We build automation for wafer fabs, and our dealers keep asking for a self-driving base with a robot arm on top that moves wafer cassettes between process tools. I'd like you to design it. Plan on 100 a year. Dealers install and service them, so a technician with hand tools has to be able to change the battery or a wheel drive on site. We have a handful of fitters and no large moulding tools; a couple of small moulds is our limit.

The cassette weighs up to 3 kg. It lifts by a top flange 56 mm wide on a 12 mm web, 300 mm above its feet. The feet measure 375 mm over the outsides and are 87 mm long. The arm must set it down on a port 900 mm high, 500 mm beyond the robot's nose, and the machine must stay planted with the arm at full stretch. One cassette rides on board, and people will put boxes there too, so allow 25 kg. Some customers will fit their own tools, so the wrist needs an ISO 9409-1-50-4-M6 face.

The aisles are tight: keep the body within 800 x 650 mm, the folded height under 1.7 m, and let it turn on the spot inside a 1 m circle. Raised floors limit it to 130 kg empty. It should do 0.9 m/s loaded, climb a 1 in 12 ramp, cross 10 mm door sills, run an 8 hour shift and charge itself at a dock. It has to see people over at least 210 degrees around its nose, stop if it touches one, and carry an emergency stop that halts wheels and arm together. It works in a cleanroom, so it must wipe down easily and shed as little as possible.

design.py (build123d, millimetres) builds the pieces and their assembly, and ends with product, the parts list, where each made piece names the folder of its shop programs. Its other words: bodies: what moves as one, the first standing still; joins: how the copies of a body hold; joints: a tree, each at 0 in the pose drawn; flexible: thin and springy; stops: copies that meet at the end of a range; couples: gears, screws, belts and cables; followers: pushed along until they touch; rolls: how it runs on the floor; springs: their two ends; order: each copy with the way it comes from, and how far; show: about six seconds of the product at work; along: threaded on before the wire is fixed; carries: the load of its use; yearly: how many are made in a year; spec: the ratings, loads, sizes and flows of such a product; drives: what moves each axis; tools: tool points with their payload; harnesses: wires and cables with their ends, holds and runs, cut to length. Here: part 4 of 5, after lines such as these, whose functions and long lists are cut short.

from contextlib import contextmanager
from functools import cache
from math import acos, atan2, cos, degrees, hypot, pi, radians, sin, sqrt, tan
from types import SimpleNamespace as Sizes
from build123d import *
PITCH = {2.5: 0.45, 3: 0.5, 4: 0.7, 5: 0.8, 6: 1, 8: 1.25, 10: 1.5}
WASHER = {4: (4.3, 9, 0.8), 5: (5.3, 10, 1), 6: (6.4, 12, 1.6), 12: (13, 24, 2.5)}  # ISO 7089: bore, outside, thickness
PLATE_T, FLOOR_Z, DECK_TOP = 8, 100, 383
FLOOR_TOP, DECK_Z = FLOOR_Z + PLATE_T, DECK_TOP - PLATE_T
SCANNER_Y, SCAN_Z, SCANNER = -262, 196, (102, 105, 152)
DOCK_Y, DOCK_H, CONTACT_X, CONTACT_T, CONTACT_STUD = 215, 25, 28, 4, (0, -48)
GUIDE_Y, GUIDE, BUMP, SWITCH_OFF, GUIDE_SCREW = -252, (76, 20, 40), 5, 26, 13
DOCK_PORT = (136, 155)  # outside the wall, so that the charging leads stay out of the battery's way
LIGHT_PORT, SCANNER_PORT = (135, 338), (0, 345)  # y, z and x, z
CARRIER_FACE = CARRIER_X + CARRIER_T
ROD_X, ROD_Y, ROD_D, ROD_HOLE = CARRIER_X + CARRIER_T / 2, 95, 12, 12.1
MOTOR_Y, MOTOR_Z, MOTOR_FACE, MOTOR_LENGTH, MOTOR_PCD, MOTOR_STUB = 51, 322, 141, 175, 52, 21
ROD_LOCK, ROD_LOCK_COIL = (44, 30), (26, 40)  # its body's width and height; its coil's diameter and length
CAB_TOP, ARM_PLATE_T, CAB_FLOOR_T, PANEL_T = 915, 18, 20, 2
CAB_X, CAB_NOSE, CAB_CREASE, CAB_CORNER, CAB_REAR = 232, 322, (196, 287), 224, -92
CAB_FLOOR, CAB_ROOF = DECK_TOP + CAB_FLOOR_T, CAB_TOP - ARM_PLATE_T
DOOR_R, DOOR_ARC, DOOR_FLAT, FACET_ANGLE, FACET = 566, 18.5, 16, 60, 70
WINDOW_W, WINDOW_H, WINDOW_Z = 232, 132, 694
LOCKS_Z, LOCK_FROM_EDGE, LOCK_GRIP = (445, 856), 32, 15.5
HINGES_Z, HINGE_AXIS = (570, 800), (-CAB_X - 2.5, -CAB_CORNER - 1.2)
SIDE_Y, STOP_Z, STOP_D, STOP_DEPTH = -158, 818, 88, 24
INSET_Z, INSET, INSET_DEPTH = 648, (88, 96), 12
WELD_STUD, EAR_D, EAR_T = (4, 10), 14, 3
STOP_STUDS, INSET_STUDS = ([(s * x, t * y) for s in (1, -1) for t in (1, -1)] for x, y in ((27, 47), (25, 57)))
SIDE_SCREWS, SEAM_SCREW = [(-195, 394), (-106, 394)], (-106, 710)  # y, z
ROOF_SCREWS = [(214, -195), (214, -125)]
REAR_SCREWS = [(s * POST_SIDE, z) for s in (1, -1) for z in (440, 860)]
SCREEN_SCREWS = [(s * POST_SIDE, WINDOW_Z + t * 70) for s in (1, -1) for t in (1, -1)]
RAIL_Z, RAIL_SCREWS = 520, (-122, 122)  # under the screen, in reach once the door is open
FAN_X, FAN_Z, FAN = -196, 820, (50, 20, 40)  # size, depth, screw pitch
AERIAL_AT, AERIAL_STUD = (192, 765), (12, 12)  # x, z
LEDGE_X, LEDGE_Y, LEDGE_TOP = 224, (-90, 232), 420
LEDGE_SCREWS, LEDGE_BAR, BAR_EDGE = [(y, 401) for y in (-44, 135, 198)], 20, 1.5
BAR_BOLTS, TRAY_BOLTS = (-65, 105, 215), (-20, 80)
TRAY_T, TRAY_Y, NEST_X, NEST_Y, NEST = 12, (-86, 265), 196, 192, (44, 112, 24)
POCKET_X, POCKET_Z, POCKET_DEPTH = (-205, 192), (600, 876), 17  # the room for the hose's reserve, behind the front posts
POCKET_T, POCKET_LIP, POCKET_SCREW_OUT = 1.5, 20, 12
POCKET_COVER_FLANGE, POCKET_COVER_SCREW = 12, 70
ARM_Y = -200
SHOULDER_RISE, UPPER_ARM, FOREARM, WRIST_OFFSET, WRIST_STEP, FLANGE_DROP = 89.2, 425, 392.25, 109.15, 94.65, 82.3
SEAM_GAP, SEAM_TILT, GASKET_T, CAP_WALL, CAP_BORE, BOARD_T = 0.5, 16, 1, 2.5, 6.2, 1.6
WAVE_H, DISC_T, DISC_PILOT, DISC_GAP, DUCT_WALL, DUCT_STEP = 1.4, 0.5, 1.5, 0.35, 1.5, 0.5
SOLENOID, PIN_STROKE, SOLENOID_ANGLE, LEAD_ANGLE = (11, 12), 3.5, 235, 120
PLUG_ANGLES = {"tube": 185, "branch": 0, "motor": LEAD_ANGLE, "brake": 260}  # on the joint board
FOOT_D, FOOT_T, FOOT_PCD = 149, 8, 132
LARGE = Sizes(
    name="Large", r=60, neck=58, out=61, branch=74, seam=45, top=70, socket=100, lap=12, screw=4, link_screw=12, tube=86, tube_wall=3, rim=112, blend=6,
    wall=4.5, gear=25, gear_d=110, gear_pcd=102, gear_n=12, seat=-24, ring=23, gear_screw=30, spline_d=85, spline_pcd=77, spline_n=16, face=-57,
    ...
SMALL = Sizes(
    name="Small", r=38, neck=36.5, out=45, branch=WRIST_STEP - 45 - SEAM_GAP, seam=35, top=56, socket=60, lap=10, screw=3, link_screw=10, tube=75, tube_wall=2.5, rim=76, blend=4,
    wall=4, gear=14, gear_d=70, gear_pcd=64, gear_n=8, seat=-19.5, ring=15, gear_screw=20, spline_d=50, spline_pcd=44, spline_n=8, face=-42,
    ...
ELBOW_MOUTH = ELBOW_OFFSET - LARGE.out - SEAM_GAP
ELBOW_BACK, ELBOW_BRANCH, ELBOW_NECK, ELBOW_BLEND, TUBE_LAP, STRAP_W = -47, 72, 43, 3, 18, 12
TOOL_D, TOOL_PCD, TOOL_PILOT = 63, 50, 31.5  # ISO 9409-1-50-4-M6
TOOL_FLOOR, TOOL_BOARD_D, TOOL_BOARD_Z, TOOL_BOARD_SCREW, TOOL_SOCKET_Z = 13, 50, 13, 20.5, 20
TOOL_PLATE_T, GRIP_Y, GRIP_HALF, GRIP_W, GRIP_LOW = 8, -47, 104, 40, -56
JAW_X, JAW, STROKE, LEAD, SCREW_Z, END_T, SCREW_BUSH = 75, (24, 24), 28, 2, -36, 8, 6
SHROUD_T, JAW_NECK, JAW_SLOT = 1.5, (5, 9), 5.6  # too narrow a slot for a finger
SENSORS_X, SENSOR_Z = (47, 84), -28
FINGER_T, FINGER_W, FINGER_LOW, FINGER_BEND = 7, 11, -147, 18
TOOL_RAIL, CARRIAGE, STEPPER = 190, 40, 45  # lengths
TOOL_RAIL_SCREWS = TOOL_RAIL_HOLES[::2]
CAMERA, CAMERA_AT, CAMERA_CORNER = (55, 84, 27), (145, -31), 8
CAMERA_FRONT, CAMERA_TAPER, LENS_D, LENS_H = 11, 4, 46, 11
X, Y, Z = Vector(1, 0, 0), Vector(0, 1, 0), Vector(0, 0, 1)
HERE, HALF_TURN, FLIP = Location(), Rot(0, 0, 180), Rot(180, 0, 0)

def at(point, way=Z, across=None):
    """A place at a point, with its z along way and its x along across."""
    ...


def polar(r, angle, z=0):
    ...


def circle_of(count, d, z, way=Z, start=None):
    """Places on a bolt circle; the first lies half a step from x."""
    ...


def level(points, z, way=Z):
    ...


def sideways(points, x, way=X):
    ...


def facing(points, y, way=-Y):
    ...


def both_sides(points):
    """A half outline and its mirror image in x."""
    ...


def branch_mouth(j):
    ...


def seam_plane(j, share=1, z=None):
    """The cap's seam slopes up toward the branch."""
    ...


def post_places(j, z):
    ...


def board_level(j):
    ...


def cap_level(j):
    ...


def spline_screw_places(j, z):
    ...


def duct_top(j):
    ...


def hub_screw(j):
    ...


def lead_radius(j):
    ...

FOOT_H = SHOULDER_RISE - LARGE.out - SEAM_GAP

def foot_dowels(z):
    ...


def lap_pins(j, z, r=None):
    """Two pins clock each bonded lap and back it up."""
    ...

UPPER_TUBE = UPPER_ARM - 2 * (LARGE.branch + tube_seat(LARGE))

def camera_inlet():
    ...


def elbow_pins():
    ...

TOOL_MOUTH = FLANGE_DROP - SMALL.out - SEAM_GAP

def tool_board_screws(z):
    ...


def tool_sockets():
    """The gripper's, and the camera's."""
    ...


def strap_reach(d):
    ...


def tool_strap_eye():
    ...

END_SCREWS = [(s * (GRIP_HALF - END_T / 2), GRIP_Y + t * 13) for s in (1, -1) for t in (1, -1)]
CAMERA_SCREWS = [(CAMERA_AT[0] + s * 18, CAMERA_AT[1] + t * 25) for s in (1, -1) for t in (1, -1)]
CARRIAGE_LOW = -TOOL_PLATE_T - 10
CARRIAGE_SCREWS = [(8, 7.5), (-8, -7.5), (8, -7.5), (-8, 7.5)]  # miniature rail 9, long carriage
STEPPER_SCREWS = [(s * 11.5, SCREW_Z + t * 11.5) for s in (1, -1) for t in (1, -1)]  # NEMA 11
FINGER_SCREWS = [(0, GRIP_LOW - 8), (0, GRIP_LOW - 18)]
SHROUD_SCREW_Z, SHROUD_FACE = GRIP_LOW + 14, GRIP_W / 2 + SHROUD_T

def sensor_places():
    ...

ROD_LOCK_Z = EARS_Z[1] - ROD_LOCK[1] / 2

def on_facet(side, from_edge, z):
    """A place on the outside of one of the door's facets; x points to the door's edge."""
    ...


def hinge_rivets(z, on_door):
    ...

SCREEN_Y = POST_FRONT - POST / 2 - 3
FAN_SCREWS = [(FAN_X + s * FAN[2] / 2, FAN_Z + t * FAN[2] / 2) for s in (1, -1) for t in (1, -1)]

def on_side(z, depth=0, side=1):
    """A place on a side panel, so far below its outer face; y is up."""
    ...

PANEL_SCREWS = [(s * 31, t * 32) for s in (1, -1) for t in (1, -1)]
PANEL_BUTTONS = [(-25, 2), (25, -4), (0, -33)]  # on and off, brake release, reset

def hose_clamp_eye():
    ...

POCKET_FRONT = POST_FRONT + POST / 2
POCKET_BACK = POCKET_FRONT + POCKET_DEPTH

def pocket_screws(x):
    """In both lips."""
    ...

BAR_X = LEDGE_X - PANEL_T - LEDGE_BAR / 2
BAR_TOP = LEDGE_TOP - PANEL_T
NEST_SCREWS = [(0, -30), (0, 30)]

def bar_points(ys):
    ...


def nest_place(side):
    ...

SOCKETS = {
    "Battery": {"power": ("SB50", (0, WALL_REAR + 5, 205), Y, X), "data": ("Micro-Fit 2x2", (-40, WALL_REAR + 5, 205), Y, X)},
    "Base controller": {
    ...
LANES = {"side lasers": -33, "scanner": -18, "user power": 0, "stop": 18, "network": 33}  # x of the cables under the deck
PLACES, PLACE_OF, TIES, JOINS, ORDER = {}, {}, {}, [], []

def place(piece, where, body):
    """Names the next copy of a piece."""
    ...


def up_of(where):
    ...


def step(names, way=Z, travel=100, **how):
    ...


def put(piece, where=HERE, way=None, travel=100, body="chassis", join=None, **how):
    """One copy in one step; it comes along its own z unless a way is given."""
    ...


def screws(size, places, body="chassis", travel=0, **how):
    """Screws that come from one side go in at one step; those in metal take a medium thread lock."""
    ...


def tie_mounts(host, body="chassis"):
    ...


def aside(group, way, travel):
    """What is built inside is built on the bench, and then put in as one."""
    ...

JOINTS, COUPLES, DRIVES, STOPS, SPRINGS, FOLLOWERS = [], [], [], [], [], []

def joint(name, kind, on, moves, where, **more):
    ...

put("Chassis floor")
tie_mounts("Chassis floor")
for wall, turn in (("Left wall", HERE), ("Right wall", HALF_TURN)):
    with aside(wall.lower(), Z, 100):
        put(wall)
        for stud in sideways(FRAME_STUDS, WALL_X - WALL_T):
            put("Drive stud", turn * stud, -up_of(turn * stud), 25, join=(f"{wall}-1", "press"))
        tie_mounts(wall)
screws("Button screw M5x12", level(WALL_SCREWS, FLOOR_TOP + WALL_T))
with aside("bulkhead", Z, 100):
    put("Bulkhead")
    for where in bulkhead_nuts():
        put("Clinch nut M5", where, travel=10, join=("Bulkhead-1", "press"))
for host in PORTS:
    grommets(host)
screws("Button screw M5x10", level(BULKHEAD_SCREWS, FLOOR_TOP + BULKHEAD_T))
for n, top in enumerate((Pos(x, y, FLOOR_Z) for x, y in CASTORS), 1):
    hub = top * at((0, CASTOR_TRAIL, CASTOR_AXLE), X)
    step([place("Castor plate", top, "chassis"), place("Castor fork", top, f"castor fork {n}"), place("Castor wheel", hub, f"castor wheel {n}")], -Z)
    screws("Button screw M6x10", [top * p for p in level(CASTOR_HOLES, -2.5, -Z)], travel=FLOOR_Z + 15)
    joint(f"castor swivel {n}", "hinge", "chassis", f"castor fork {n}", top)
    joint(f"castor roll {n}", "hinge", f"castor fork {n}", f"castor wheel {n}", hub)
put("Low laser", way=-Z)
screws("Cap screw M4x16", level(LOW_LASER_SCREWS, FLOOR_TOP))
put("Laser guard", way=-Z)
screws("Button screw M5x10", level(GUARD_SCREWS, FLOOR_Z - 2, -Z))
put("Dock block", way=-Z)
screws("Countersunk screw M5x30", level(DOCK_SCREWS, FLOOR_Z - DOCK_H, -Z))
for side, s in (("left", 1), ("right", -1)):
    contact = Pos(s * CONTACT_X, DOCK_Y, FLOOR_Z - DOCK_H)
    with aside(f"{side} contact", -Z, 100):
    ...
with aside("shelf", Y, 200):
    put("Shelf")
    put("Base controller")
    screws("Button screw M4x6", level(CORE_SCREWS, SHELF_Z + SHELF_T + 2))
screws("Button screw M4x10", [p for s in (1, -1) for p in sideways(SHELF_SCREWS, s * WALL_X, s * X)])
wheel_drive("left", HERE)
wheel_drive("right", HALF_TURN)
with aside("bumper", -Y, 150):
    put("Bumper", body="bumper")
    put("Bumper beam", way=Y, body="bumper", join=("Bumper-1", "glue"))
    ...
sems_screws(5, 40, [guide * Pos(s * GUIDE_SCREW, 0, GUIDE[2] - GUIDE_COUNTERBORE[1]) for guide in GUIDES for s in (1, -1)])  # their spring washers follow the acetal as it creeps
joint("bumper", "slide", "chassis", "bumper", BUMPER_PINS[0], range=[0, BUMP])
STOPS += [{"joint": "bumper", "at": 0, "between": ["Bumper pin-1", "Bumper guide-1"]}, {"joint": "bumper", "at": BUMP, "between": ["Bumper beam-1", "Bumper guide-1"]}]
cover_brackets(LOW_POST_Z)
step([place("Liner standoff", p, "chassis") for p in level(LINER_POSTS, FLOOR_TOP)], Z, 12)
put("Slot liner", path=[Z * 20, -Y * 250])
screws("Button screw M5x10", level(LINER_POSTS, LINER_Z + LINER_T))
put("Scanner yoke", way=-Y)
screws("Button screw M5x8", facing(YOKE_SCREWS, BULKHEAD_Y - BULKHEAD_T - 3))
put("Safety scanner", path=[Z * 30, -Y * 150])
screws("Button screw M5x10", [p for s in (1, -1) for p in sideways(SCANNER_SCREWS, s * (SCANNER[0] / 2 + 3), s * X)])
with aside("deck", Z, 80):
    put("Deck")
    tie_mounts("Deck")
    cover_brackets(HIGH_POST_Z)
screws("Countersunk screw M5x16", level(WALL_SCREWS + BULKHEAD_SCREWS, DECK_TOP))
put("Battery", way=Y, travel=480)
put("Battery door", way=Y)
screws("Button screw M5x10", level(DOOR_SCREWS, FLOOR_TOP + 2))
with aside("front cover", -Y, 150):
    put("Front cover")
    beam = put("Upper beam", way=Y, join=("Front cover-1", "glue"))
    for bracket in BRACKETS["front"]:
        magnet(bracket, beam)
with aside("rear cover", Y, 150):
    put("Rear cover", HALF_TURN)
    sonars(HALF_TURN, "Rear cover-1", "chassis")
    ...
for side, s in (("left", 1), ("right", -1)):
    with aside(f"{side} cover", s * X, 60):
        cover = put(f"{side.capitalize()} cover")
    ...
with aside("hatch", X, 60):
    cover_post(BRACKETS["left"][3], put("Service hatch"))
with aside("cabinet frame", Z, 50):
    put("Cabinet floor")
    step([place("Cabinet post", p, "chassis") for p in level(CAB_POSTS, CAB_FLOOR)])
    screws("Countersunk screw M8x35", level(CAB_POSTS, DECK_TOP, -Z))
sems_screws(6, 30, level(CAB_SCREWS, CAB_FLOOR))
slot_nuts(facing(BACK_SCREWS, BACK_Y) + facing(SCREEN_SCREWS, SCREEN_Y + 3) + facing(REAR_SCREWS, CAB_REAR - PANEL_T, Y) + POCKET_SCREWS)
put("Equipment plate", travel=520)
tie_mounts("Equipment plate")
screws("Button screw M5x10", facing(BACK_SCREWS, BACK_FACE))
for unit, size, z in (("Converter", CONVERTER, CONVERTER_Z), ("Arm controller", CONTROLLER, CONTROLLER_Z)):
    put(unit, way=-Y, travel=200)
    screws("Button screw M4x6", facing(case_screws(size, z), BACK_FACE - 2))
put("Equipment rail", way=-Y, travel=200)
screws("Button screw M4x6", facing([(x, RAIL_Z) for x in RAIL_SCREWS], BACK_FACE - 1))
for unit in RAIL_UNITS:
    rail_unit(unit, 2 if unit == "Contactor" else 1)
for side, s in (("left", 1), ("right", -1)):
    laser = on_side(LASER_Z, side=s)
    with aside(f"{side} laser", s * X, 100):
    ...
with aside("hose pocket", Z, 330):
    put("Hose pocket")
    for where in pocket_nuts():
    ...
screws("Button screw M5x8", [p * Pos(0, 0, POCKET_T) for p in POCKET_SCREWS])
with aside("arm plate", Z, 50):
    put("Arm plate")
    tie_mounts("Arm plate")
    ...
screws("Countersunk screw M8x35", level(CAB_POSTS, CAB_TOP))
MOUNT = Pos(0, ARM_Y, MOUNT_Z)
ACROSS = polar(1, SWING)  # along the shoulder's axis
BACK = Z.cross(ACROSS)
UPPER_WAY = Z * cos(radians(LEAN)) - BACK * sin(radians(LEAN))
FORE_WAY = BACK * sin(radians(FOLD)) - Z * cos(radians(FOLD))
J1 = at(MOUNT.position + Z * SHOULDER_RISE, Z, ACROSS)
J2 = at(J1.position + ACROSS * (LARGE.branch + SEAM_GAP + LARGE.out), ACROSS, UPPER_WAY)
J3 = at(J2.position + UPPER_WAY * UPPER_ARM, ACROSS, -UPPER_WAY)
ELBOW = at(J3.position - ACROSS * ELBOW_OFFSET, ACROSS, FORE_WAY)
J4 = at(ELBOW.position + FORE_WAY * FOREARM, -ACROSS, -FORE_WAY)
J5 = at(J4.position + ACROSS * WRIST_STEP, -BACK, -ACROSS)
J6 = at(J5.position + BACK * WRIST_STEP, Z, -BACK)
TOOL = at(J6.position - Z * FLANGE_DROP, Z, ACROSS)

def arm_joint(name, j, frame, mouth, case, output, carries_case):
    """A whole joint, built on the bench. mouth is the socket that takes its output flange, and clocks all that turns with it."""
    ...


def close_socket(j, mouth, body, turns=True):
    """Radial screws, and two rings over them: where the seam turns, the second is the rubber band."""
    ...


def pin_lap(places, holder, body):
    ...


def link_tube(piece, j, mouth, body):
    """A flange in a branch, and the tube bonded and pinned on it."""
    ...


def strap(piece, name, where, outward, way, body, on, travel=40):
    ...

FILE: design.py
FOOT_MOUTH, ELBOW_SOCKET, TOOL_SOCKET = MOUNT * Pos(0, 0, FOOT_H), ELBOW * Pos(0, 0, ELBOW_MOUTH), TOOL * Pos(0, 0, TOOL_MOUTH)
M1, M2, M3 = (frame * branch_mouth(LARGE) for frame in (J1, J2, J3))
M4, M5, M6 = (frame * branch_mouth(SMALL) for frame in (J4, J5, J6))
for dowel in foot_dowels(-12):
    put("Foot dowel", MOUNT * dowel, travel=30, join=("Riser-1", "press"))
put("Foot", MOUNT, travel=40)
screws("Cap screw M8x20", [MOUNT * p for p in circle_of(4, FOOT_PCD, FOOT_T)])
with aside("base joint", Z, 40):  # the shoulder joint goes on at the bench, as the riser hides its lowest screws
    arm_joint("base", LARGE, J1, FOOT_MOUTH, "shoulder", "chassis", True)
    with aside("shoulder joint", ACROSS, 40):
        arm_joint("shoulder", LARGE, J2, M1, "upper arm", "shoulder", True)
    close_socket(LARGE, M1, "shoulder")
close_socket(LARGE, FOOT_MOUTH, "chassis")
with aside("upper tube", UPPER_WAY, 40):
    low, tube = link_tube("Upper arm tube", LARGE, M2, "upper arm")
    high = put("Large tube flange", M3, UPPER_WAY, 40, "upper arm", (tube, "glue"))
    pin_lap([PLACE_OF[tube] * p for p in lap_pins(LARGE, UPPER_TUBE - TUBE_LAP / 2)], high, "upper arm")
    FRONT_WAY = ACROSS.cross(UPPER_WAY)
    strap("Upper arm strap", "shoulder", M2 * Pos(0, 0, 0.5), FRONT_WAY, -UPPER_WAY, "upper arm", low)
    strap("Upper arm strap", "elbow", M3 * Pos(0, 0, 0.5), FRONT_WAY, UPPER_WAY, "upper arm", high)
close_socket(LARGE, M2, "upper arm", turns=False)
with aside("elbow joint", UPPER_WAY, 40):
    arm_joint("elbow", LARGE, J3, ELBOW_SOCKET, "upper arm", "forearm", False)
close_socket(LARGE, M3, "upper arm", turns=False)
with aside("forearm", -ACROSS, 40):
    low, tube = link_tube("Forearm tube", SMALL, M4, "forearm")
    OVER_WAY = ACROSS.cross(FORE_WAY)
    elbow = put("Elbow", ELBOW, -FORE_WAY, 40, "forearm", (tube, "glue"))
    pin_lap([ELBOW * p for p in elbow_pins()], elbow, "forearm")
    strap("Forearm strap", "forearm", ELBOW * at((ELBOW_BRANCH - STRAP_W, 0, 0), X), OVER_WAY, FORE_WAY, "forearm", elbow, FOREARM)
    strap("Wrist strap", "wrist", M4 * Pos(0, 0, 0.5), OVER_WAY, FORE_WAY, "forearm", low)
    put("Camera socket", PLACE_OF[tube] * camera_inlet(), travel=20, body="forearm")
close_socket(LARGE, ELBOW_SOCKET, "forearm")
with aside("wrist 1 joint", FORE_WAY, 40):
    arm_joint("wrist 1", SMALL, J4, M5, "forearm", "first wrist", False)
close_socket(SMALL, M4, "forearm", turns=False)
with aside("wrist 2 joint", ACROSS, 40):
    arm_joint("wrist 2", SMALL, J5, M6, "first wrist", "second wrist", False)
close_socket(SMALL, M5, "first wrist")
with aside("wrist 3 joint", BACK, 40):
    arm_joint("wrist 3", SMALL, J6, TOOL_SOCKET, "second wrist", "tool", False)
close_socket(SMALL, M6, "second wrist")
with aside("tool flange", -Z, 40):
    put("Tool flange", TOOL, body="tool")
    put("Tool board", TOOL * Pos(0, 0, TOOL_BOARD_Z), body="tool")
    screws("Button screw M3x6", [TOOL * p for p in tool_board_screws(TOOL_BOARD_Z + BOARD_T)], "tool")
    for piece, where in zip(("Tool socket", "Camera socket"), tool_sockets()):
        put(piece, TOOL * where, travel=20, body="tool")
close_socket(SMALL, TOOL_SOCKET, "tool")
put("Tool strap", TOOL_SOCKET * Pos(0, 0, 0.2 - SMALL.lap) * Rot(0, 0, 90), body="tool", join=("Small slide ring-5", "tie"), in_place="tied")
ARM_JOINTS = [(LARGE, J1, "shoulder"), (LARGE, J2, "upper arm"), (LARGE, J3, "upper arm"), (SMALL, J4, "forearm"), (SMALL, J5, "first wrist"), (SMALL, J6, "second wrist")]
for n, (j, frame, body) in enumerate(ARM_JOINTS):
    put(f"{j.name} cap gasket", frame * seam_plane(j).location, up_of(frame), 50, body, (f"{j.name} housing-{n % 3 + 1}", "glue"))
    put(f"{j.name} cap", frame, travel=45, body=body)
    screws("Cap screw M3x8", [frame * p for p in post_places(j, cap_level(j) + 3)], body, 40)

# ---------------------------------------------------------------- tool
GRIP = TOOL * Pos(0, GRIP_Y, 0)
LENS = TOOL * Pos(*CAMERA_AT, -TOOL_PLATE_T)
with aside("tool", -Z, 20):
    put("Tool plate", TOOL, body="tool")
    tie_mounts("Tool plate", "tool")
    put("Tool dowel", TOOL * Pos(0, TOOL_PCD / 2, -7), travel=20, body="tool", join=("Tool plate-1", "press"))
    JAWS = [GRIP * turn * Pos(JAW_X, 0) for turn in (HERE, HALF_TURN)]
    step([place("Gripper rail", GRIP, "tool"), *(place("Gripper carriage", jaw, f"jaw {n}") for n, jaw in enumerate(JAWS, 1))], -Z, 20)
    first, *inner, last = (GRIP * p for p in level([(x, 0) for x in TOOL_RAIL_SCREWS], -TOOL_PLATE_T - 3, -Z))
    screws("Cap screw M3x8", inner, "tool")
    screws("Cap screw M3x8", [first, last], "tool", aside={"Gripper carriage-1": -ACROSS * STROKE, "Gripper carriage-2": ACROSS * STROKE})
    for n, jaw in enumerate(JAWS, 1):
        body = f"jaw {n}"
        name = put("Jaw", jaw, -Z, 20, body)
        screws("Cap screw M3x30", [jaw * p for p in level(CARRIAGE_SCREWS, CARRIAGE_LOW - 26, -Z)], body)
        JOINS.append([place("Lead nut", jaw * at((-JAW[0] / 2, 0, SCREW_Z), X), body), name, "glue"])
    with aside("gripper drive", -ACROSS, 220):
        put("Motor end", GRIP * Pos(END_T / 2 - GRIP_HALF, 0), body="tool")
        step([place("Gripper motor", GRIP, "tool"), place("Lead screw", GRIP, "lead screw"), "Lead nut-1", "Lead nut-2"], -ACROSS, 220)  # the nuts come on their screw
        screws("Cap screw M2.5x12", [GRIP * p for p in sideways(STEPPER_SCREWS, END_T - GRIP_HALF)], "tool")
    with aside("bearing end", ACROSS, 80):
        put("Bearing end", GRIP * Pos(GRIP_HALF - END_T / 2, 0), body="tool")
        put("Screw bush", GRIP * at((GRIP_HALF - END_T, 0, SCREW_Z), X), -ACROSS, 20, "tool", ("Bearing end-1", "press"))
    screws("Countersunk screw M3x16", [TOOL * p for p in level(END_SCREWS, 0)], "tool")
    with aside("front shroud", -BACK, 40):
        put("Front shroud", GRIP, body="tool")
        tie_mounts("Front shroud", "tool")
        for where in sensor_places():
            put("Jaw sensor", GRIP * where, travel=15, body="tool")
            put("Sensor nut", GRIP * where * Pos(0, 0, -SHROUD_T) * FLIP, travel=25, body="tool")
    put("Rear shroud", GRIP * HALF_TURN, BACK, 40, "tool")
    screws("Button screw M3x6", [GRIP * at((s * (GRIP_HALF - END_T / 2), t * SHROUD_FACE, SHROUD_SCREW_Z), t * Y) for s in (1, -1) for t in (1, -1)], "tool")
    for n, jaw in enumerate(JAWS, 1):
        put("Finger", jaw, -Z, 40, f"jaw {n}")
        screws("Countersunk screw M4x16", [jaw * p for p in sideways(FINGER_SCREWS, JAW[0] / 2 + FINGER_T)], f"jaw {n}")
    step([place("Camera", LENS, "tool"), place("Camera front", LENS, "tool"), place("Camera lens", LENS * Pos(0, -6, -CAMERA[2] - CAMERA_FRONT), "tool")], -Z, 40)
    screws("Countersunk screw M3x16", [TOOL * p for p in level(CAMERA_SCREWS, 0)], "tool")
screws("Countersunk screw M6x16", [TOOL * p for p in circle_of(4, TOOL_PCD, -TOOL_PLATE_T, -Z)], "tool")
joint("gripper", "slide", "tool", "jaw 1", JAWS[0] * at((0, 0, CARRIAGE_LOW + 5), -X), range=[JAW_X + CARRIAGE / 2 + END_T - GRIP_HALF, STROKE])
joint("second jaw", "slide", "tool", "jaw 2", JAWS[1] * at((0, 0, CARRIAGE_LOW + 5), -X), range=JOINTS[-1]["range"])
joint("lead screw", "hinge", "tool", "lead screw", GRIP * at((0, 0, SCREW_Z), X))
COUPLES += [{"follows": "lead screw", "drive": "gripper", "ratio": 360 / LEAD, "between": ["Lead screw-1", "Lead nut-1"], "unit": True},
            {"follows": "second jaw", "drive": "lead screw", "ratio": LEAD / 360, "between": ["Lead nut-2", "Lead screw-1"], "unit": True}]
DRIVES.append({"joint": "gripper", "by": ["Gripper motor-1", "Lead screw-1"], "rated": 45, "peak": 60, "speed": 20})
for name, n, end in (("gripper", 1, "Bearing end-1"), ("second jaw", 2, "Motor end-1")):
    STOPS += [{"joint": name, "at": JOINTS[-2]["range"][0], "between": [f"Gripper carriage-{n}", end]}, {"joint": name, "at": STROKE, "between": [f"Jaw-{n}", "Front shroud-1"]}]

# ---------------------------------------------------------------- panels, door and ledge
put("Pocket cover", path=[-Y * 20, -Z * 10, -Y * 100])  # it dips under the riser's screws
screws("Button screw M5x8", facing(pocket_screws(POCKET_COVER_SCREW), POCKET_FRONT - POCKET_T))
step([place("Touch screen", HERE, "chassis"), place("Screen glass", HERE, "chassis")], -Y)
JOINS.append(["Screen glass-1", "Touch screen-1", "glue"])
screws("Button screw M5x10", facing(SCREEN_SCREWS, SCREEN_Y))
FAN_AT = at((FAN_X, CAB_REAR - PANEL_T, FAN_Z), -Y, X)
with aside("rear panel", Y, 35):
    put("Rear panel")
    for s in (1, -1):
        put("Clinch nut M6", at((s * (CAB_X - 2 * PANEL_T), *SEAM_SCREW), -s * X), travel=10, join=("Rear panel-1", "press"))
    put("Fan", FAN_AT)
    screws("Button screw M4x10", facing(FAN_SCREWS, CAB_REAR, Y))
    aerial = put("Aerial", *facing([AERIAL_AT], CAB_REAR, Y))
    put("Aerial nut", PLACE_OF[aerial] * Pos(0, 0, -PANEL_T) * FLIP, travel=15)
screws("Button screw M5x8", facing(REAR_SCREWS, CAB_REAR, Y))
STOP_AT, BUTTONS_AT = on_side(STOP_Z, STOP_DEPTH), on_side(INSET_Z, INSET_DEPTH)


def studs_at(z, points, depth=PANEL_T):
    return [on_side(z) * p for p in level(points, -depth, -Z)]


def side_panel(piece, s, studs=()):
    panel = put(piece)
    for where in studs:  # by capacitor discharge, before the coat; this leaves no mark outside
        put("Weld stud", where, travel=20, join=(panel, "weld"))
    for where in level([(s * x, y) for x, y in ROOF_SCREWS], CAB_ROOF - PANEL_T, -Z):
        put("Clinch nut M5", where, travel=10, join=(panel, "press"))


with aside("left panel", X, 120):
    side_panel("Left panel", 1, studs_at(STOP_Z, STOP_STUDS) + studs_at(INSET_Z, INSET_STUDS))
    for piece, z, points in (("Stop cup", STOP_Z, STOP_STUDS), ("Inset box", INSET_Z, INSET_STUDS)):
        put(piece, on_side(z), -X, 40)
        screws("Flange nut", studs_at(z, points, PANEL_T + EAR_T), travel=15)
    step([place("Stop switch", STOP_AT, "chassis"), place("Stop head", STOP_AT, "stop head")], X, 70)
    put("Stop nut", STOP_AT * Pos(0, 0, -3) * FLIP, travel=45)
    put("Button plate", BUTTONS_AT)
    screws("Tapping screw 4.8x13", [BUTTONS_AT * p for p in level(PANEL_SCREWS, 0)])
    for piece, where in zip(("Black button", "Black button", "Blue button"), level(PANEL_BUTTONS, 0)):
        put(piece, BUTTONS_AT * where, travel=40)
        put("Button nut", BUTTONS_AT * where * Pos(0, 0, -2) * FLIP, travel=30)
with aside("right panel", -X, 120):
    side_panel("Right panel", -1)
screws("Button screw M6x12", [p for s in (1, -1) for p in sideways([*SIDE_SCREWS, SEAM_SCREW], s * CAB_X, s * X)])
screws("Countersunk screw M5x25", level(both_sides(ROOF_SCREWS), CAB_TOP))
with aside("door", -polar(1, FACET_ANGLE), 150):
    put("Door", body="door")
    put("Window bezel", way=Y, body="door", join=("Door-1", "glue"))
    for name, z in zip(("lower lock", "upper lock"), LOCKS_Z):
        lock = on_facet(1, LOCK_FROM_EDGE, z)
        case, plug = place("Lock body", lock, "door"), place("Lock plug", lock, name)
        step([case, plug], up_of(lock), 30)
        put("Lock nut", lock * Pos(0, 0, -PANEL_T) * FLIP, travel=25, body="door")
        put("Lock tongue", lock, -up_of(lock), 10, name)
        screws("Button screw M5x8", [lock * Pos(0, 0, -LOCK_GRIP - 3) * FLIP], name)
        joint(name, "hinge", "door", name, lock, range=[0, 90] if z < WINDOW_Z else [-90, 0], holds_by=[plug, case])
for z in HINGES_Z:
    step([place("Frame leaf", Pos(0, 0, z), "chassis"), place("Door leaf", Pos(0, 0, z), "door")], -X, 20)
    for on_door, body in ((False, "chassis"), (True, "door")):
        for where in hinge_rivets(z, on_door):
            put("Hinge rivet", where * Pos(0, 0, 2), travel=12, body=body)
joint("door", "hinge", "chassis", "door", Pos(*HINGE_AXIS, HINGES_Z[0]), range=[-155, 0], after={"lower lock": 90, "upper lock": -90})
joint("stop button", "slide", "chassis", "stop head", STOP_AT, range=[-4, 0], holds_by=["Stop head-1", "Stop switch-1"])

step([place("Ledge bar", Pos(s * BAR_X, 0), "chassis") for s in (1, -1)], Z, 60)
screws("Cap screw M6x35", level(bar_points(BAR_BOLTS), BAR_TOP - 7))
put("Ledge", way=Y, travel=350)
screws("Button screw M6x12", [p for s in (1, -1) for p in sideways(LEDGE_SCREWS, s * LEDGE_X, s * X)])
with aside("tray", Z, 60):
    put("Tray")
    for s in (1, -1):
        put("Nest block", nest_place(s))
        screws("Countersunk screw M4x20", [nest_place(s) * p for p in level(NEST_SCREWS, -TRAY_T, -Z)])
screws("Countersunk screw M5x30", level(bar_points(TRAY_BOLTS), LEDGE_TOP + TRAY_T))


# Rails
#   25.6 V, 40 A   battery, fused at 40 A, to base controller, on 10 mm2; wheels and arm take turns. The charging contacts feed it 25 A on 6 mm2
#   25.6 V, 32 A   base controller to the 40 A breaker, fuse module and converter, on 10 mm2: 600 W at 92% from a low pack's 23 V, and 3.4 A of logic
#   25.6 V, 2 A    from each fuse: arm controller's logic, fan, touch screen, safety relay, network switch
#   48 V, 12.5 A   converter through both contactors to the arm controller
#   48 V, 4 A      the arm's bus, behind the controller's electronic fuse (5 A, 12 A for 2 s); each wrist board has a slow 2.5 A fuse for all beyond it
#   24 V, 0.6 A    tool board to the gripper; 5 V, 1 A from the base controller to each light board and the sonars
# Drivers and inputs
#   wheel motors, their brakes and encoders: the base controller's two amplifiers
#   rod locks: two of its 24 V outputs, which free them just before the wheels' brakes open, and let them close once the base stands
#   joint motors and brake solenoids: each joint's own board, which also carries both encoder readers; RS-485 joins the boards
#   scanner's OSSD pair and bumper switches: the base controller's safety inputs, which brake the wheels and then turn their torque off
#   other lasers, sonars, on and brake-release buttons: its plain inputs; jaw sensors: the gripper motor's driver
#   stop button and reset: the safety relay. At once it opens both channels of both controllers' safety inputs, and these brake under power;
#     0.6 s later it drops both contactors, and the brake pins fall with the arm at rest. It resets only if both mirror contacts have closed
#   camera: powered over its two Ethernet pairs, which run in the hose to the forearm, and on through the wrists beside the bus
#   aerial: the network switch's radio
HARNESSES = []

# The free lengths of each harness, run by run.
CUT_LENGTHS = {
    "Battery lead": [155], "Battery data": [150], "Charging leads": [160, 145, 155, 26, 46, 110], "Rear sonars": [135, 150, 230], "Left motor": [170],
    "Left encoder": [180], "Left front sensors": [260, 169, 154, 85, 43, 180, 168], "Left light": [315], "Right motor": [250], "Right encoder": [210],
    "Right front sensors": [265, 169, 154, 85, 43, 180], "Right light": [325], "Scanner lead": [121, 113, 185], "Cabinet supply": [168, 115, 225],
    "Base network": [196, 113, 175, 120], "Side lasers": [226, 113, 124, 305, 236], "Base stop and buttons": [121, 113, 105, 55, 255, 100, 115], "Breaker link": [87],
    "Converter feed": [55], "Contactor feed": [65], "Contactor link": [62], "Arm supply": [170], "Arm stop": [145], "Contactor control": [32, 80, 38],
    "Arm network": [245], "Screen network": [155], "Aerial lead": [120, 130], "Fan lead": [205, 80], "Logic and screen": [44, 105, 180], "Small supplies": [115, 50, 95],
    "Stop button": [85, 235, 110], "Arm bus 1": [300, 130], "Arm bus 2": [245], "Arm bus 3": [475], "Arm bus 4": [610, 148], "Arm bus 5": [186], "Arm bus 6": [186],
    "Tool bus": [145], "Motor leads 1": [80], "Brake leads 1": [80], "Motor leads 2": [80], "Brake leads 2": [80], "Motor leads 3": [80], "Brake leads 3": [80],
    "Motor leads 4": [70], "Brake leads 4": [65], "Motor leads 5": [70], "Brake leads 5": [65], "Motor leads 6": [70], "Brake leads 6": [65], "Tool socket leads": [22],
    "Gripper lead": [79, 63], "Jaw sensors": [115, 75, 116], "Camera hose": [148, 145, 1440, 262, 360, 270, 140], "Camera socket leads": [33], "Camera lead": [90, 105],
    "Left lock": [210, 115, 195], "Right lock": [210, 200],
}
CAMERA_NETS = ["TD+", "TD-", "RD+", "RD-"]
COLOURS = ["red", "black", "white", "blue", "green", "yellow", "grey", "violet", "orange", "brown"]


def end(copy, by, point, out, row=None, **more):
    """A harness's end, given in the copy's own frame."""
    frame = Plane(PLACE_OF[copy] * at(point, out, row))
    return {"on": copy, "by": by, "at": frame.origin, "out": frame.z_dir, "row": frame.x_dir, **more}


def socket(unit, name, n=1):
    plug = SOCKETS[unit][name][0]
    return end(f"{unit}-{n}", *SOCKETS[unit][name], **({"pitch": 9} if plug == "ferrule" else {"keyed": "by label and lead length"}))


def tie(name, d=5):
    frame = Plane(PLACE_OF[TIES[name]] * Pos(0, 0, 4.2 + d / 2))
    return {"tie": TIES[name], "at": frame.origin, "along": frame.x_dir}


def fork(point, along):
    return {"at": point, "along": along}


def wires(nets, size, amps=0.1, to="b", first=1):
    """From end a, starting at its pin first, to pins 1 and on of the other end."""
    return [[net, f"a.{first + k}", f"{to}.{k + 1}", f"{size} {COLOURS[k]}", amps] for k, net in enumerate(nets.split())]


def harness(name, after, ends, runs, holds=None, cover=None, **conductors):
    """cover is one for all runs, or a list with one for each."""
    lengths, laid = iter(CUT_LENGTHS.get(name, [])), []
    for run, cover in zip(runs, cover if isinstance(cover, list) else [cover] * len(runs)):
        via = [item for stop in run[:-1] for item in ([stop, next(lengths, 0)] if isinstance(stop, str) else [stop])]
        laid.append({"via": [*via, run[-1]], **({"cover": cover} if cover else {})})
    HARNESSES.append({"name": name, "after": after, "ends": dict(zip("abcd", ends)), "holds": holds or {}, "runs": laid, **conductors})


def link(name, after, a, b, points=(), **more):
    harness(name, after, [a, b], [["a", *points, "b"]], **more)


def ethernet(kind="Cat5e patch cable", d=4.5):
    return [{"kind": kind, "d": d, "from": "a", "to": "b", "amps": 0.2}]


def paired(nets, d, amps=0.1, to="b", first=1):
    """A screened cable; each two nets in turn share a twisted pair."""
    nets = nets.split()
    return [{"kind": f"{len(nets)}x0.14 screened twisted-pair cable", "d": d, "from": "a", "to": to,
             "cores": [[net, str(first + k), str(k + 1), COLOURS[k], amps] for k, net in enumerate(nets)]}]


def under_deck(lane, d=5):
    return {name: tie(f"{lane} {name}", d) for name in ("rear", "front")}


def core(name):
    return socket("Base controller", name)


# ---------------------------------------------------------------- in the base
link("Battery lead", "Battery door-1", core("battery"), socket("Battery", "power"), [(0, 318, 255)], wires=wires("BAT+ 0V", "10 mm2 silicone", 40))
link("Battery data", "Battery door-1", core("battery data"), socket("Battery", "data"), [(-40, 290, 255)], cover="twisted", wires=wires("WAKE 0V CAN_H CAN_L", "AWG24"))
harness("Charging leads", "Battery door-1", [core("dock"), *(end(f"Charging contact-{n}", "ring M5", (*CONTACT_STUD, 0), -Y, Z) for n in (1, 2))],
        [["a", (70, 288, 307), (122, 262, 305), "high", "low"], ["low", (*DOCK_PORT, FLOOR_Z + 4), (122, 140, 76), "under", "y"], ["y", "b"], ["y", (-12, 128, 82), "c"]],
        {**{hold: tie(f"dock {hold}", 9.5) for hold in ("high", "low", "under")}, "y": fork((55, DOCK_PORT[1] - 30, 89), -X)},
        ["sleeve", None, None, None],  # the sleeve guards them round the wall's rear edge
        wires=[["CHARGE+", "a.1", "b.1", "6 mm2 silicone red", 25], ["0V", "a.2", "c.1", "6 mm2 silicone black", 25]])


def sonar(n):
    return end(f"Sonar pair-{n}", "JST PH 3", (0, 0, -12), -Z, X)


harness("Rear sonars", "Battery door-1", [core("rear"), sonar(3), sonar(4)],
        [["a", (-68, 272, 280), "y"], ["y", (-70, 298, 110), (-73, 282, 80), "b"], ["y", (-20, 300, 150), (66, 298, 110), (73, 282, 80), "c"]], {"y": fork((-68, 285, 190), -Z)}, "sleeve",
        wires=wires("+5V 0V ECHO3", "AWG26") + wires("+5V 0V ECHO4", "AWG26", to="c", first=4))
for n, (side, s) in enumerate((("left", 1), ("right", -1)), 1):
    name, tail = side.capitalize(), MOTOR_FACE - MOTOR_LENGTH
    power, signal = (end(f"Wheel motor-{n}", "lead", (tail, MOTOR_Y + dy, MOTOR_Z), -X, Z, pitch=pitch) for dy, pitch in ((-s * 14, 3), (s * 12, 1.2)))
    link(f"{name} motor", "Deck-1", core(f"{side} motor"), power, [(-56, 80, 385), (-72, 44, 352)] if s > 0 else [(72, 70, 380), (84, 5, 362), (78, -54, 338)], cover="sleeve",
         wires=wires(f"U{n} V{n} W{n}", "AWG16 silicone", 8) + [[f"BRAKE{n}{pole}", f"a.{pin}", f"b.{pin}", "AWG22 yellow", 0.4] for pin, pole in ((4, "+"), (5, "-"))])
    link(f"{name} encoder", "Deck-1", core(f"{side} encoder"), signal, [(-75, 148, 372), (-77, 112, 350), (-70, 78, 326)] if s > 0 else [(52, 72, 372), (70, 22, 356), (70, -22, 328)],
         cables=paired("+5V 0V " + " ".join(f"{net}{n}" for net in ("A+", "A-", "B+", "B-", "HALL_U", "HALL_V", "HALL_W", "HALL_0V")), 5))
    ends = [core(f"{side} front"), end(f"Bumper switch-{n}", "solder", (0, 0, -GUIDE[1] - 8), -Z, pitch=4), sonar(n)]
    runs = [["a", (s * 76, 225, 360), (s * 102, 256, 320), (s * 104, 240, 245), "rear", "middle", "front", (s * 98, -187, 148), "y"], ["y", (s * 70, -216, 140), "b"],
            ["y", (s * 43, -226, 120), (s * 45, -230, 85), (s * 58, -265, 70), "c"]]
    leads = wires(f"BUMP{n} 0V", "AWG26") + wires(f"+5V 0V ECHO{n}", "AWG26", to="c", first=3)
    data = paired("+24V 0V LOW_A LOW_B", 3.2, 0.2, "d", 6) if s > 0 else []
    if data:
        ends.append(end("Low laser-1", "JST GH 4", (0, SCANNER_Y + 25, FLOOR_Z - 18), Y, X))
        runs.append(["y", (44, -222, 125), (40, -224, 94), (30, -207, 78), (10, -204, 79), "d"])
    harness(f"{name} front sensors", "@bumper", ends, runs, {**{hold: tie(f"{side} {hold}") for hold in ("rear", "middle", "front")}, "y": fork((s * 76, -203, 150), -s * X)}, "sleeve", wires=leads, cables=data)
    link(f"{name} light", "Deck-1", core(f"{side} light"), {"board": f"Light board-{n}", "ref": "J1"}, [(s * 88, 142, 358), (s * 118, *LIGHT_PORT), (s * 190, 115, 305), (s * 200, 25, 250)], cover="sleeve",
         wires=wires("+5V GND DATA", "AWG24", 1))
    coil = end(f"Rod lock-{n}", "lead", (CARRIER_FACE + 20, -ROD_Y, ROD_LOCK_Z + ROD_LOCK_COIL[0] / 2), Z, X, pitch=2)
    port = (s * 118, LIGHT_PORT[0] - 4, LIGHT_PORT[1] + 3)  # beside the light's lead
    way = {"left": [(80, 126, 366), port, (175, 122, 355), "left lock rear", "left lock front", (185, -90, 345), (180, -110, 290)],
           "right": [(-80, 150, 366), port, (-160, 112, 358), "right lock", (-170, 22, 345), (-170, 50, 305), (-171, 90, 275)]}[side]
    link(f"{name} lock", "@deck", core(f"{side} lock"), coil, way, holds={stop: tie(stop, 4) for stop in way if isinstance(stop, str)}, cover="sleeve", wires=wires(f"LOCK{n}+ LOCK{n}-", "AWG22", 0.3))
link("Scanner lead", "@deck", core("scanner"), socket("Safety scanner", "system"), [(LANES["scanner"], 72, 372), "rear", (LANES["scanner"], -MOTOR_Y, DECK_Z), "front", (0, -186, 348), (0, -236, 354)], holds=under_deck("scanner"),
     cables=paired("+24V 0V OSSD1 OSSD2 SCAN_TX+ SCAN_TX- SCAN_RX+ SCAN_RX-", 4.8, 0.3))


# ---------------------------------------------------------------- from the base into the cabinet
def to_cabinet(lane, arch=385, over=DECK_Z):
    x, y = LANES[lane], SOCKETS["Base controller"][lane][1][1]
    return ["a", (x, y - 32, arch), (x, MOTOR_Y, over), "rear", (x, -MOTOR_Y, DECK_Z + 4), "front", (x, -157, 380)]


harness("Cabinet supply", "Network switch-1", [core("user power"), socket("Breaker", "in")], [[*to_cabinet("user power", 398, 395), (-35, -183, 410), (-95, -183, 438), "b"]], under_deck("user power", 11),
        "sleeve", wires=wires("+24V 0V", "10 mm2 silicone", 32))  # the sleeve guards them at the edges of the deck's openings
harness("Base network", "Network switch-1", [core("network"), socket("Network switch", "base")], [[*to_cabinet("network"), (55, -158, 422), "up", (150, -145, 452), (163, -155, 478), "b"]],
        {**under_deck("network"), "up": tie("network")}, cables=ethernet())
harness("Side lasers", "@right laser", [core("side lasers"), socket("Side laser", "system"), socket("Side laser", "system", 2)],
        [[*to_cabinet("side lasers", 372)[:-1], (LANES["side lasers"], -142, 366), (LANES["side lasers"], -168, 395), "y"],
         *(["y", (LANES["side lasers"] + s * 50, -240, 418), (s * 125, -228, 418), (s * 185, -196, 410), name] for s, name in ((1, "b"), (-1, "c")))],
        {**under_deck("side lasers", 6), "y": fork((LANES["side lasers"], -205, 415), -Y)}, "sleeve",  # it guards them at the edges of deck and cabinet floor
        cables=paired("+24V 0V LEFT_A LEFT_B", 3.2, 0.2) + paired("+24V 0V RIGHT_A RIGHT_B", 3.2, 0.2, "c", 5))


def button(copy):
    return end(copy, "JST PH 2", (0, 0, -24), -Z, X, keyed="by label and lead length")


harness("Base stop and buttons", "@right panel", [core("stop"), socket("Safety relay", "base"), button("Black button-1"), button("Black button-2")],
        [[*to_cabinet("stop", 368), "y", "b"], ["y", (110, -215, 440), (150, -220, 490), "z"], ["z", (168, -192, 638), "c"], ["z", (172, -150, 625), "d"]],
        {**under_deck("stop"), "y": fork((40, -172, 415), X + Z), "z": fork((160, -205, 580), Z)}, "sleeve",
        wires=wires("SAFE1 SAFE1_BACK SAFE2 SAFE2_BACK", "AWG24") + wires("ON ON_BACK", "AWG24", to="c", first=5) + wires("FREE FREE_BACK", "AWG24", to="d", first=7))

# ---------------------------------------------------------------- in the cabinet
ARM_SUPPLY = wires("+48V GND", "1.5 mm2 silicone", 12.5)
for name, a, b, points, leads in (
        ("Breaker link", ("Breaker", "out"), ("Fuse module", "in"), [(-89, -146, RAIL_Z + 78)], wires("+24V 0V", "10 mm2 silicone", 32)),
        ("Converter feed", ("Fuse module", "converter"), ("Converter", "in"), [], wires("+24V 0V", "10 mm2 silicone", 28.5)),
        ("Contactor feed", ("Converter", "out"), ("Contactor", "top"), [], ARM_SUPPLY),
        ("Contactor link", ("Contactor", "link"), ("Contactor", "link", 2), [(-2, -153, RAIL_Z - 60)], ARM_SUPPLY),
        ("Arm supply", ("Contactor", "top", 2), ("Arm controller", "motor supply"), [(17, -190, 625)], ARM_SUPPLY),
        ("Arm stop", ("Safety relay", "arm"), ("Arm controller", "stop"), [], wires("STOP1 STOP1_BACK STOP2 STOP2_BACK", "AWG24"))):
    link(name, "Network switch-1", socket(*a), socket(*b), points, wires=leads)
harness("Contactor control", "Network switch-1", [socket("Safety relay", "contactors"), socket("Contactor", "control"), socket("Contactor", "control", 2)],
        [["a", "y"], ["y", (-8, -194, 448), "b"], ["y", "c"]], {"y": fork((38, -194, 442), -X)},
        wires=wires("COIL1 0V MIRROR", "AWG22", 0.15) + wires("COIL2 0V MIRROR_BACK", "AWG22", 0.15, "c", 4) + [["MIRROR_LINK", "b.4", "c.4", "AWG22 blue", 0.1]])
link("Arm network", "Network switch-1", socket("Network switch", "arm"), socket("Arm controller", "network"), [(164, -171, 580), (164, -160, 720)], cables=ethernet())
link("Screen network", "Touch screen-1", socket("Network switch", "screen"), socket("Touch screen", "network"), [(162, -208, 512), (140, -229, 530), (110, -245, 550)], cables=ethernet())
link("Aerial lead", "@rear panel", socket("Network switch", "aerial"), end("Aerial-1", "lead", (0, 0, -AERIAL_STUD[1]), -Z), ["up", (178, -130, 735)], holds={"up": tie("aerial", 3)},
     cables=[{"kind": "RG174 coax", "d": 2.8, "from": "a", "to": "b", "amps": 0.1}])
link("Fan lead", "@rear panel", socket("Fuse module", "fan"), end("Fan-1", "lead", (15, -FAN[0] / 2, 14), -Y, X, pitch=2), [(-125, -180, 640), "up"], holds={"up": tie("fan", 3)}, wires=wires("FAN+ 0V", "AWG22"))
harness("Logic and screen", "Network switch-1", [socket("Fuse module", "upper"), socket("Arm controller", "logic"), socket("Touch screen", "power")],
        [["a", "y", "b"], ["y", (-78, -205, 636), (-96, -212, 598), (-100, -228, 562), (-100, -250, 568), "c"]], {"y": fork((-58, -193, 620), Z)}, wires=wires("LOGIC+ 0V", "AWG22", 1.8) + wires("SCREEN+ 0V", "AWG22", 0.5, "c", 3))
harness("Small supplies", "Network switch-1", [socket("Fuse module", "lower"), socket("Safety relay", "power"), socket("Network switch", "power")],
        [["a", (-45, -210, 440), "y"], ["y", "b"], ["y", (85, -208, 432), "c"]], {"y": fork((25, -216, 436), X)},
        wires=wires("RELAY+ 0V", "AWG22", 0.4) + wires("SWITCH+ 0V", "AWG22", 0.6, "c", 3))
harness("Stop button", "@right panel", [socket("Safety relay", "button"), end("Stop switch-1", "ferrule", (0, 0, -40), -Z, X, pitch=3.5), button("Blue button-1")],
        [["a", (75, -213, 615), "y"], ["y", (140, -195, 700), (138, -165, 790), "b"], ["y", (160, -185, 620), "c"]], {"y": fork((115, -214, 622), X)}, "sleeve",
        wires=wires("S11 S12 S21 S22", "AWG24") + wires("S33 S34", "AWG24", to="c", first=5))


# ---------------------------------------------------------------- in the arm
def joint_part(n, what):
    return f"{ARM_JOINTS[n][0].name} {what}-{n % 3 + 1}"


def board_plug(n, name):
    return {"board": joint_part(n, "joint board"), "ref": f"J{list(PLUG_ANGLES).index(name) + 1}", "keyed": "by lead length", **({"fitted_in_place": True} if name in ("tube", "motor") else {})}


def way_from(n, name):
    """From a plug on a joint's board: down the cable tube, or over the board's notch."""
    j, frame, _ = ARM_JOINTS[n]
    edge = (j.board_d - j.notch) / 2
    over = [((j.plug_r + edge) / 2, j.top - 9), (edge, board_level(j))]
    points = {"tube": [(j.plug_r / 2, j.top - 8), (0, duct_top(j)), (0, j.face - j.web)], "branch": [*over, (edge + 5, j.deck + 11)],
              "motor": [*over, (j.pin_r + 7, j.star - 6)], "brake": [*over, (j.pin_r + 8, j.star - 4)]}[name]
    return [(frame * Pos(polar(r, PLUG_ANGLES[name], z))).position for r, z in points]


def bus(size, amps, plus="+48V"):
    return [[net, f"a.{pin}", f"b.{pin}", f"AWG{size if pin < 3 else 26} PTFE {COLOURS[pin - 1]}", amps if pin < 3 else 0.1] for pin, net in enumerate((plus, "GND", "A", "B"), 1)]


def between_boards(n, leaves, enters, *mouths):
    return [*way_from(n, leaves), *(mouth.position for mouth in mouths), *way_from(n + 1, enters)[::-1]]


def camera_pairs(start, first, to, onward):
    """The two twisted pairs of 100BASE-TX, which also carry the camera's power."""
    return [[net, f"{start}.{first + k}", f"{to}.{onward + k}", f"AWG28 PTFE {COLOURS[4 + k]}", 0.1] for k, net in enumerate(CAMERA_NETS)]


def camera_tails(n):
    return end(f"Camera socket-{n}", "lead", (0, 0, -8), -Z, X, pitch=1)


link("Arm bus 1", "@base joint", board_plug(0, "tube"), socket("Arm controller", "arm"), [*way_from(0, "tube"), (-15, ARM_Y, 905), "roof", (-140, -185, 850)], holds={"roof": tie("arm", 3)}, cover="twisted", wires=bus(20, 4))
link("Arm bus 2", "@wrist 3 joint", board_plug(0, "branch"), board_plug(1, "tube"), between_boards(0, "branch", "tube"), cover="twisted", wires=bus(20, 3.5))
link("Arm bus 3", "@wrist 3 joint", board_plug(1, "branch"), board_plug(2, "branch"), between_boards(1, "branch", "branch", M2, M3), cover="braid", wires=bus(20, 2.5))
harness("Arm bus 4", "@wrist 3 joint", [board_plug(2, "tube"), board_plug(3, "branch"), camera_tails(1)],
        [["a", *between_boards(2, "tube", "branch", ELBOW * Pos(ELBOW_BRANCH, 0), M4), "b"], ["b", *way_from(3, "branch"), (M4 * Pos(8, 0, 10)).position, "c"]], cover="twisted",
        wires=bus(22, 1.6, "+48V>FEED") + camera_pairs("c", 1, "b", 5))
for n, amps in ((3, 1.2), (4, 0.8)):
    link(f"Arm bus {n + 2}", "@wrist 3 joint", board_plug(n, "tube"), board_plug(n + 1, "branch"), between_boards(n, "tube", "branch"), cover="twisted",
         wires=bus(24, amps, "+48V>FEED") + camera_pairs("a", 5, "b", 5))
link("Tool bus", "@wrist 3 joint", board_plug(5, "tube"), {"board": "Tool board-1", "ref": "J1"}, way_from(5, "tube"), cover="twisted", wires=bus(26, 0.4) + camera_pairs("a", 5, "b", 5))
for n, (j, frame, body) in enumerate(ARM_JOINTS):
    coils = end(joint_part(n, "stator"), "lead", polar(lead_radius(j), LEAD_ANGLE, j.stack[1] + j.coil), Z, polar(1, LEAD_ANGLE + 90), pitch=1.5)
    link(f"Motor leads {n + 1}", joint_part(n, "encoder ring"), board_plug(n, "motor"), coils, way_from(n, "motor"), cover="sleeve",
         wires=wires("U V W", *(("AWG20 PTFE", 6.5) if j is LARGE else ("AWG24 PTFE", 1.8))))
    onward = polar(1, SOLENOID_ANGLE + 60)
    coil = end(f"Brake solenoid-{n + 1}", "lead", onward * SOLENOID[0] / 2 + Z * 5, onward, Z, pitch=1)
    link(f"Brake leads {n + 1}", joint_part(n, "encoder ring"), board_plug(n, "brake"), coil, way_from(n, "brake"), wires=wires("+12V BRAKE", "AWG26 PTFE", 0.13))


# ---------------------------------------------------------------- on the tool, and the hose
def on_tool(*points):
    return [(TOOL * Pos(p)).position for p in points]


def grip(copy, where):
    where = PLACE_OF[copy] * where
    return {"by": copy, "at": where.position, "along": up_of(where)}


def eye(copy, d):
    return grip(copy, Pos(strap_reach(d), 0, STRAP_W / 2))


def camera_plug(n, way):
    return end(f"Camera socket-{n}", "M8 4", (0, 0, 7), Z, Y, exit=way)


link("Tool socket leads", "Tool socket-1", {"board": "Tool board-1", "ref": "J2"}, end("Tool socket-1", "solder", (0, 0, -8), -Z, pitch=0.8), wires=wires("AI2 AI3 DI1 DI0 +24V DO1 DO0 GND", "AWG28 PTFE", 0.6))
link("Gripper lead", "@tool", end("Tool socket-1", "M8 8", (0, 0, 7), Z, Y, exit=-ACROSS), end("Gripper motor-1", "lead", (-GRIP_HALF - 22, 0, SCREW_Z + 14), Z, X), ["plate"], holds={"plate": tie("gripper")},
     cables=[{"kind": "4x0.25 cable", "d": 4.8, "from": "a", "to": "b", "cores": [["+24V", "5", "1", "grey", 0.6], ["GND", "8", "2", "red", 0.6], ["DO0", "7", "3", "blue", 0.1], ["DI0", "4", "4", "yellow", 0.1]]}])
harness("Jaw sensors", "@tool", [end("Gripper motor-1", "JST GH 6", (-GRIP_HALF - 22, -14, SCREW_Z), -Y, X), *(end(f"Jaw sensor-{n}", "lead", (-6, dy, 4), -X, Y, pitch=1) for n, dy in ((1, -8), (2, -10)))],
        [["a", "y"], ["y", "b"], ["y", *on_tool((SENSORS_X[0], GRIP_Y - 25, -50)), "c"]], {"y": tie("sensors", 3)}, "sleeve",
        wires=wires("+24V GND CLOSED", "AWG28") + wires("+24V GND OPEN", "AWG28", to="c", first=4))
# The hose is strapped along the arm as far as the wrist, and slides through the gland in the roof. Its reserve lies in one wide loop in the pocket,
# which draws in as base and shoulder turn, and springs open again. The wrists need no loop, as the camera's pairs go through their hollow shafts
HOSE_RESERVE = [*((x, POCKET_BACK - POCKET_DEPTH / 2, z) for x, z in ((0, 867), (-75, 866), (-160, 828), (-196, 740), (-160, 648), (-75, 609), (0, 608), (70, 610), (140, 640), (176, 705))),
                (180, -208, 765), (178, -186, 812), (179, -185, 860), (183, -192, 897)]
HOSE_AT_ROOF = [(183, -199, 922), (178, -228, 944), (165, -272, 930), (125, -305, 925), (85, -300, 975), (125, -280, 1035)]
HOSE_AT_ELBOW = [(122, -375, 1420), (85, -350, 1485), (45, -305, 1508), (0, -255, 1475)]
CAMERA_CABLE = ethernet("Cat5e robot cable", 4.2)
harness("Camera hose", "@tool", [{**socket("Network switch", "camera"), "fitted_in_place": True}, camera_plug(1, FORE_WAY)],
        [["a", "pocket", (112, -214, 820), (102, -227, 858), "clamp"], ["clamp", *HOSE_RESERVE, *HOSE_AT_ROOF, "shoulder", "elbow", *HOSE_AT_ELBOW, "forearm", "wrist"],
         ["wrist", (M4 * Pos(polar(50, -60, -25))).position, "b"]],
        {"pocket": tie("camera", 4.2), "clamp": grip("Hose clamp-1", hose_clamp_eye()), "shoulder": eye("Upper arm strap-1", LARGE.rim), "elbow": eye("Upper arm strap-2", LARGE.rim),
         "forearm": eye("Forearm strap-1", 2 * ELBOW_NECK), "wrist": eye("Wrist strap-1", SMALL.rim)}, [None, "white conduit 9", None], cables=CAMERA_CABLE)
link("Camera socket leads", "Camera socket-2", {"board": "Tool board-1", "ref": "J3"}, camera_tails(2), wires=camera_pairs("a", 1, "b", 1))
link("Camera lead", "@tool", camera_plug(2, BACK), socket("Camera", "network"), [*on_tool((-40, 40, 25)), "strap", *on_tool((40, 40, 0))],
     holds={"strap": grip("Tool strap-1", tool_strap_eye())}, cover="white sleeve", cables=CAMERA_CABLE)


# ================================================================ what each piece is
WHITE, GREY, BLUE = "#e9eaee", "#7c7d7b", "#a5cbe6"
SHEET, PLATE = "aluminium 5052-H32", "aluminium 6061-T6"


def sized(*parts):
    return [f"{j.name} {part}" for part in parts for j in (LARGE, SMALL)]


MADE = {
    ("ABS", f"{WHITE} plastic"): ["Front cover", "Bumper", "Rear cover"],
    ("ABS", f"{GREY} plastic"): ["Left cover", "Right cover"],
    ("ABS", "black plastic"): ["Slot liner"],
    ("PA12", f"{GREY} plastic"): ["Service hatch"],
    ("PA12", "#c4c4c6 plastic"): ["Light disc"],
    ("PA12", "black plastic"): ["Belt guard", "Cover post", "Upper beam", "Lower beam", "Bumper beam"],
    ("PA12", f"{WHITE} plastic"): ["Window bezel", "Stop cup", "Inset box", "Laser cap"],
    ("ABS", f"{BLUE} plastic"): sized("cap"),
    ("acrylic", "#303234 plastic"): ["Light ring"],
    ("acetal (POM)", "black plastic"): ["Dock block", "Bumper guide"],
    ("acetal (POM)", "#45463f plastic"): ["Tray"],
    ("acetal (POM)", "white plastic"): ["Nest block"],
    ("acetal (POM)", "#c9cacc plastic"): sized("slide ring"),
    ("rubber NBR", "#38383a rubber"): sized("seal band"),
    ("foam", "#38383a rubber"): sized("cap gasket"),
    ("FR4", "green plastic"): ["Light board", "Tool board", *sized("joint board")],
    ("copper", "nickel"): ["Charging contact"],
    (SHEET, f"{WHITE} paint"): ["Door", "Left panel", "Right panel", "Rear panel", "Ledge"],
    (SHEET, "black paint"): ["Bulkhead", "Scanner yoke", "Laser guard"],
    (SHEET, "#6f8185 paint"): ["Button plate"],
    (SHEET, "aluminium"): ["Left wall", "Right wall", "Shelf", "Equipment plate", "Laser bracket"],
    ("mild steel S235", "black paint"): ["Chassis floor"],
    (PLATE, f"{WHITE} paint"): ["Deck", "Arm plate", "Riser"],
    (PLATE, "aluminium"): ["Wheel carrier", "Cabinet floor", "Ledge bar", "Foot", "Upper arm tube", "Forearm tube", "Tool flange", "Tool plate", "Motor end", "Bearing end", "Finger",
                           *sized("output flange", "end plate", "tube flange")],
    (PLATE, "dark grey aluminium"): ["Jaw"],
    ("aluminium 6063-T6", "aluminium"): ["Cabinet post"],
    ("aluminium A356", "#77787a paint"): ["Elbow", *sized("housing")],
    ("steel DC01", "zinc steel"): ["Drive frame", "Battery door"],
    ("structural steel S355", "zinc steel"): ["Cover bracket"],
    ("spring steel", "steel"): ["Drive spring", "Bumper spring"],
    ("steel C45", "steel"): ["Axle", *sized("motor shaft", "brake star", "clutch nut")],
    ("hardened shaft steel", "bright steel"): ["Guide rod"],
    ("stainless steel 304", "stainless steel"): sized("cable tube"),
    (SHEET, "dark grey aluminium"): ["Front shroud", "Rear shroud", "Hose pocket", "Pocket cover"],
}
SCREW_STANDARDS = {"Cap": "ISO4762", "Button": "ISO7380", "Countersunk": "ISO10642", "Tapping": "TAPPING", "Set": "ISO4026"}


def tapped(places, m, depth, male=False, pitch=None):
    return [{"male": male, "d": m, "pitch": pitch or PITCH[m], "from": p.position, "to": p.position - up_of(p) * depth} for p in places]


def bought(name, *parts):
    """The pieces of one bought unit: name, material, finish, grams and, if any, threads."""
    return {part[0]: {"bought": name, **dict(zip(("material", "finish", "grams", "threads"), part[1:]))} for part in parts}


def standoff(piece, m, length, stud):
    threads = tapped([HERE], m, stud, True) + tapped([Pos(0, 0, length)], m, 9)
    return bought(f"male-female hexagon standoff M{m} x {length} + {stud}", (piece, "brass", "nickel", round(0.02 * m * m * length, 1), threads))

def joint_units(j, gear, motor, torque):
    """The bought parts of one size of joint, with the grams of gear unit and motor."""
    n, code = j.name, f"BEARING {6805 if j is LARGE else 6803}"
    return {
        **bought(f"strain wave reducer, hat type with crossed roller bearing, size {j.gear}, 101 to 1, {j.torque[0]} N m",
               (f"{n} flexspline", "alloy steel", "grey steel", gear[0]),
               (f"{n} circular spline", "bearing steel", "bright steel", gear[1], tapped(spline_screw_places(j, j.face), j.screw, 9)),
               (f"{n} wave generator", "alloy steel", "bright steel", gear[2])),
        **bought(f"frameless servo motor {j.motor} x {j.stack[1] - j.stack[0]}, 48 V, {torque} N m, 3100 rpm",
               (f"{n} stator", "laminated silicon steel", "copper", motor[0]), (f"{n} rotor", "steel ring with neodymium magnets", "nickel", motor[1])),
        **bought(f"reflective optical encoder disc {j.disc}, bore {j.star_d - 1}", (f"{n} encoder disc", "stainless steel 304", "bright steel", 5 if j is LARGE else 2.6)),
        **bought(f"absolute magnetic encoder ring {j.duct + 14} on a hub, bore {j.duct - 2 * DUCT_STEP:g}",
                 (f"{n} encoder ring", "stainless steel", "blackened steel", 21 if j is LARGE else 14, tapped([hub_screw(j)], 3, 4))),
        **bought(f"disc spring {j.clutch.outer} x {j.clutch.bore} x {j.clutch.t}, free height {j.clutch.free}",
                 (f"{n} clutch spring", "spring steel", "blackened steel", 7.3 if j is LARGE else 2.2)),
        f"{n} wave washer": {"bought": f"wave spring washer {j.bearing[1] - 0.4:g} x {j.bearing[1] - 4.6:g} x 0.3, free height 3.2", "material": "spring steel", "finish": "blackened steel",
                             "grams": 0.5 if j is LARGE else 0.4, "flexible": True},
        **bought(f"flanged plain bush {j.duct} x {j.duct + 2} x 4, flange {j.duct + 8}, plastic", (f"{n} tube bush", "PA6", "dark grey plastic", j.duct / 25)),
        **bought(f"nylon end bush for a tube of {j.duct - 2 * DUCT_WALL:g} mm bore", (f"{n} wire bush", "PA6", "white plastic", j.duct / 50)),
        **bought(f"nylon cable bush for a {2 * j.screw} mm hole, {j.plate + 2} long", (f"{n} lead bush", "PA6", "white plastic", 0.1)),
        **standoff(f"{n} board standoff", 3, j.low_post, 10), **standoff(f"{n} cap standoff", 3, j.high_post, 6),
        f"{n} rotor bearing outer ring": {"bought": code}, f"{n} rotor bearing inner ring": {"bought": code}}


def sems(m, length, grams, washer="washer"):
    t = WASHER[m][2]
    return bought(f"button screw M{m} x {length} with a captive {washer}", (f"Sems screw M{m}x{length}", "steel", "zinc steel", grams, tapped([Pos(0, 0, -t)], m, length - t, True)))


def thin_nut(piece, name, m, pitch, height):
    return bought(name, (piece, "brass", "nickel", round(0.05 * m * height, 1), tapped([Pos(0, 0, height)], m, height, pitch=pitch)))


STOP_BUTTON, CAM_LOCK, GLAND = "mushroom emergency stop for a 22 mm hole, latching, two opening contacts 24 V 3 A", "quarter-turn cam lock 19 with detent", "lead-through M25 x 1.5 with a smooth rounded bore of 18"
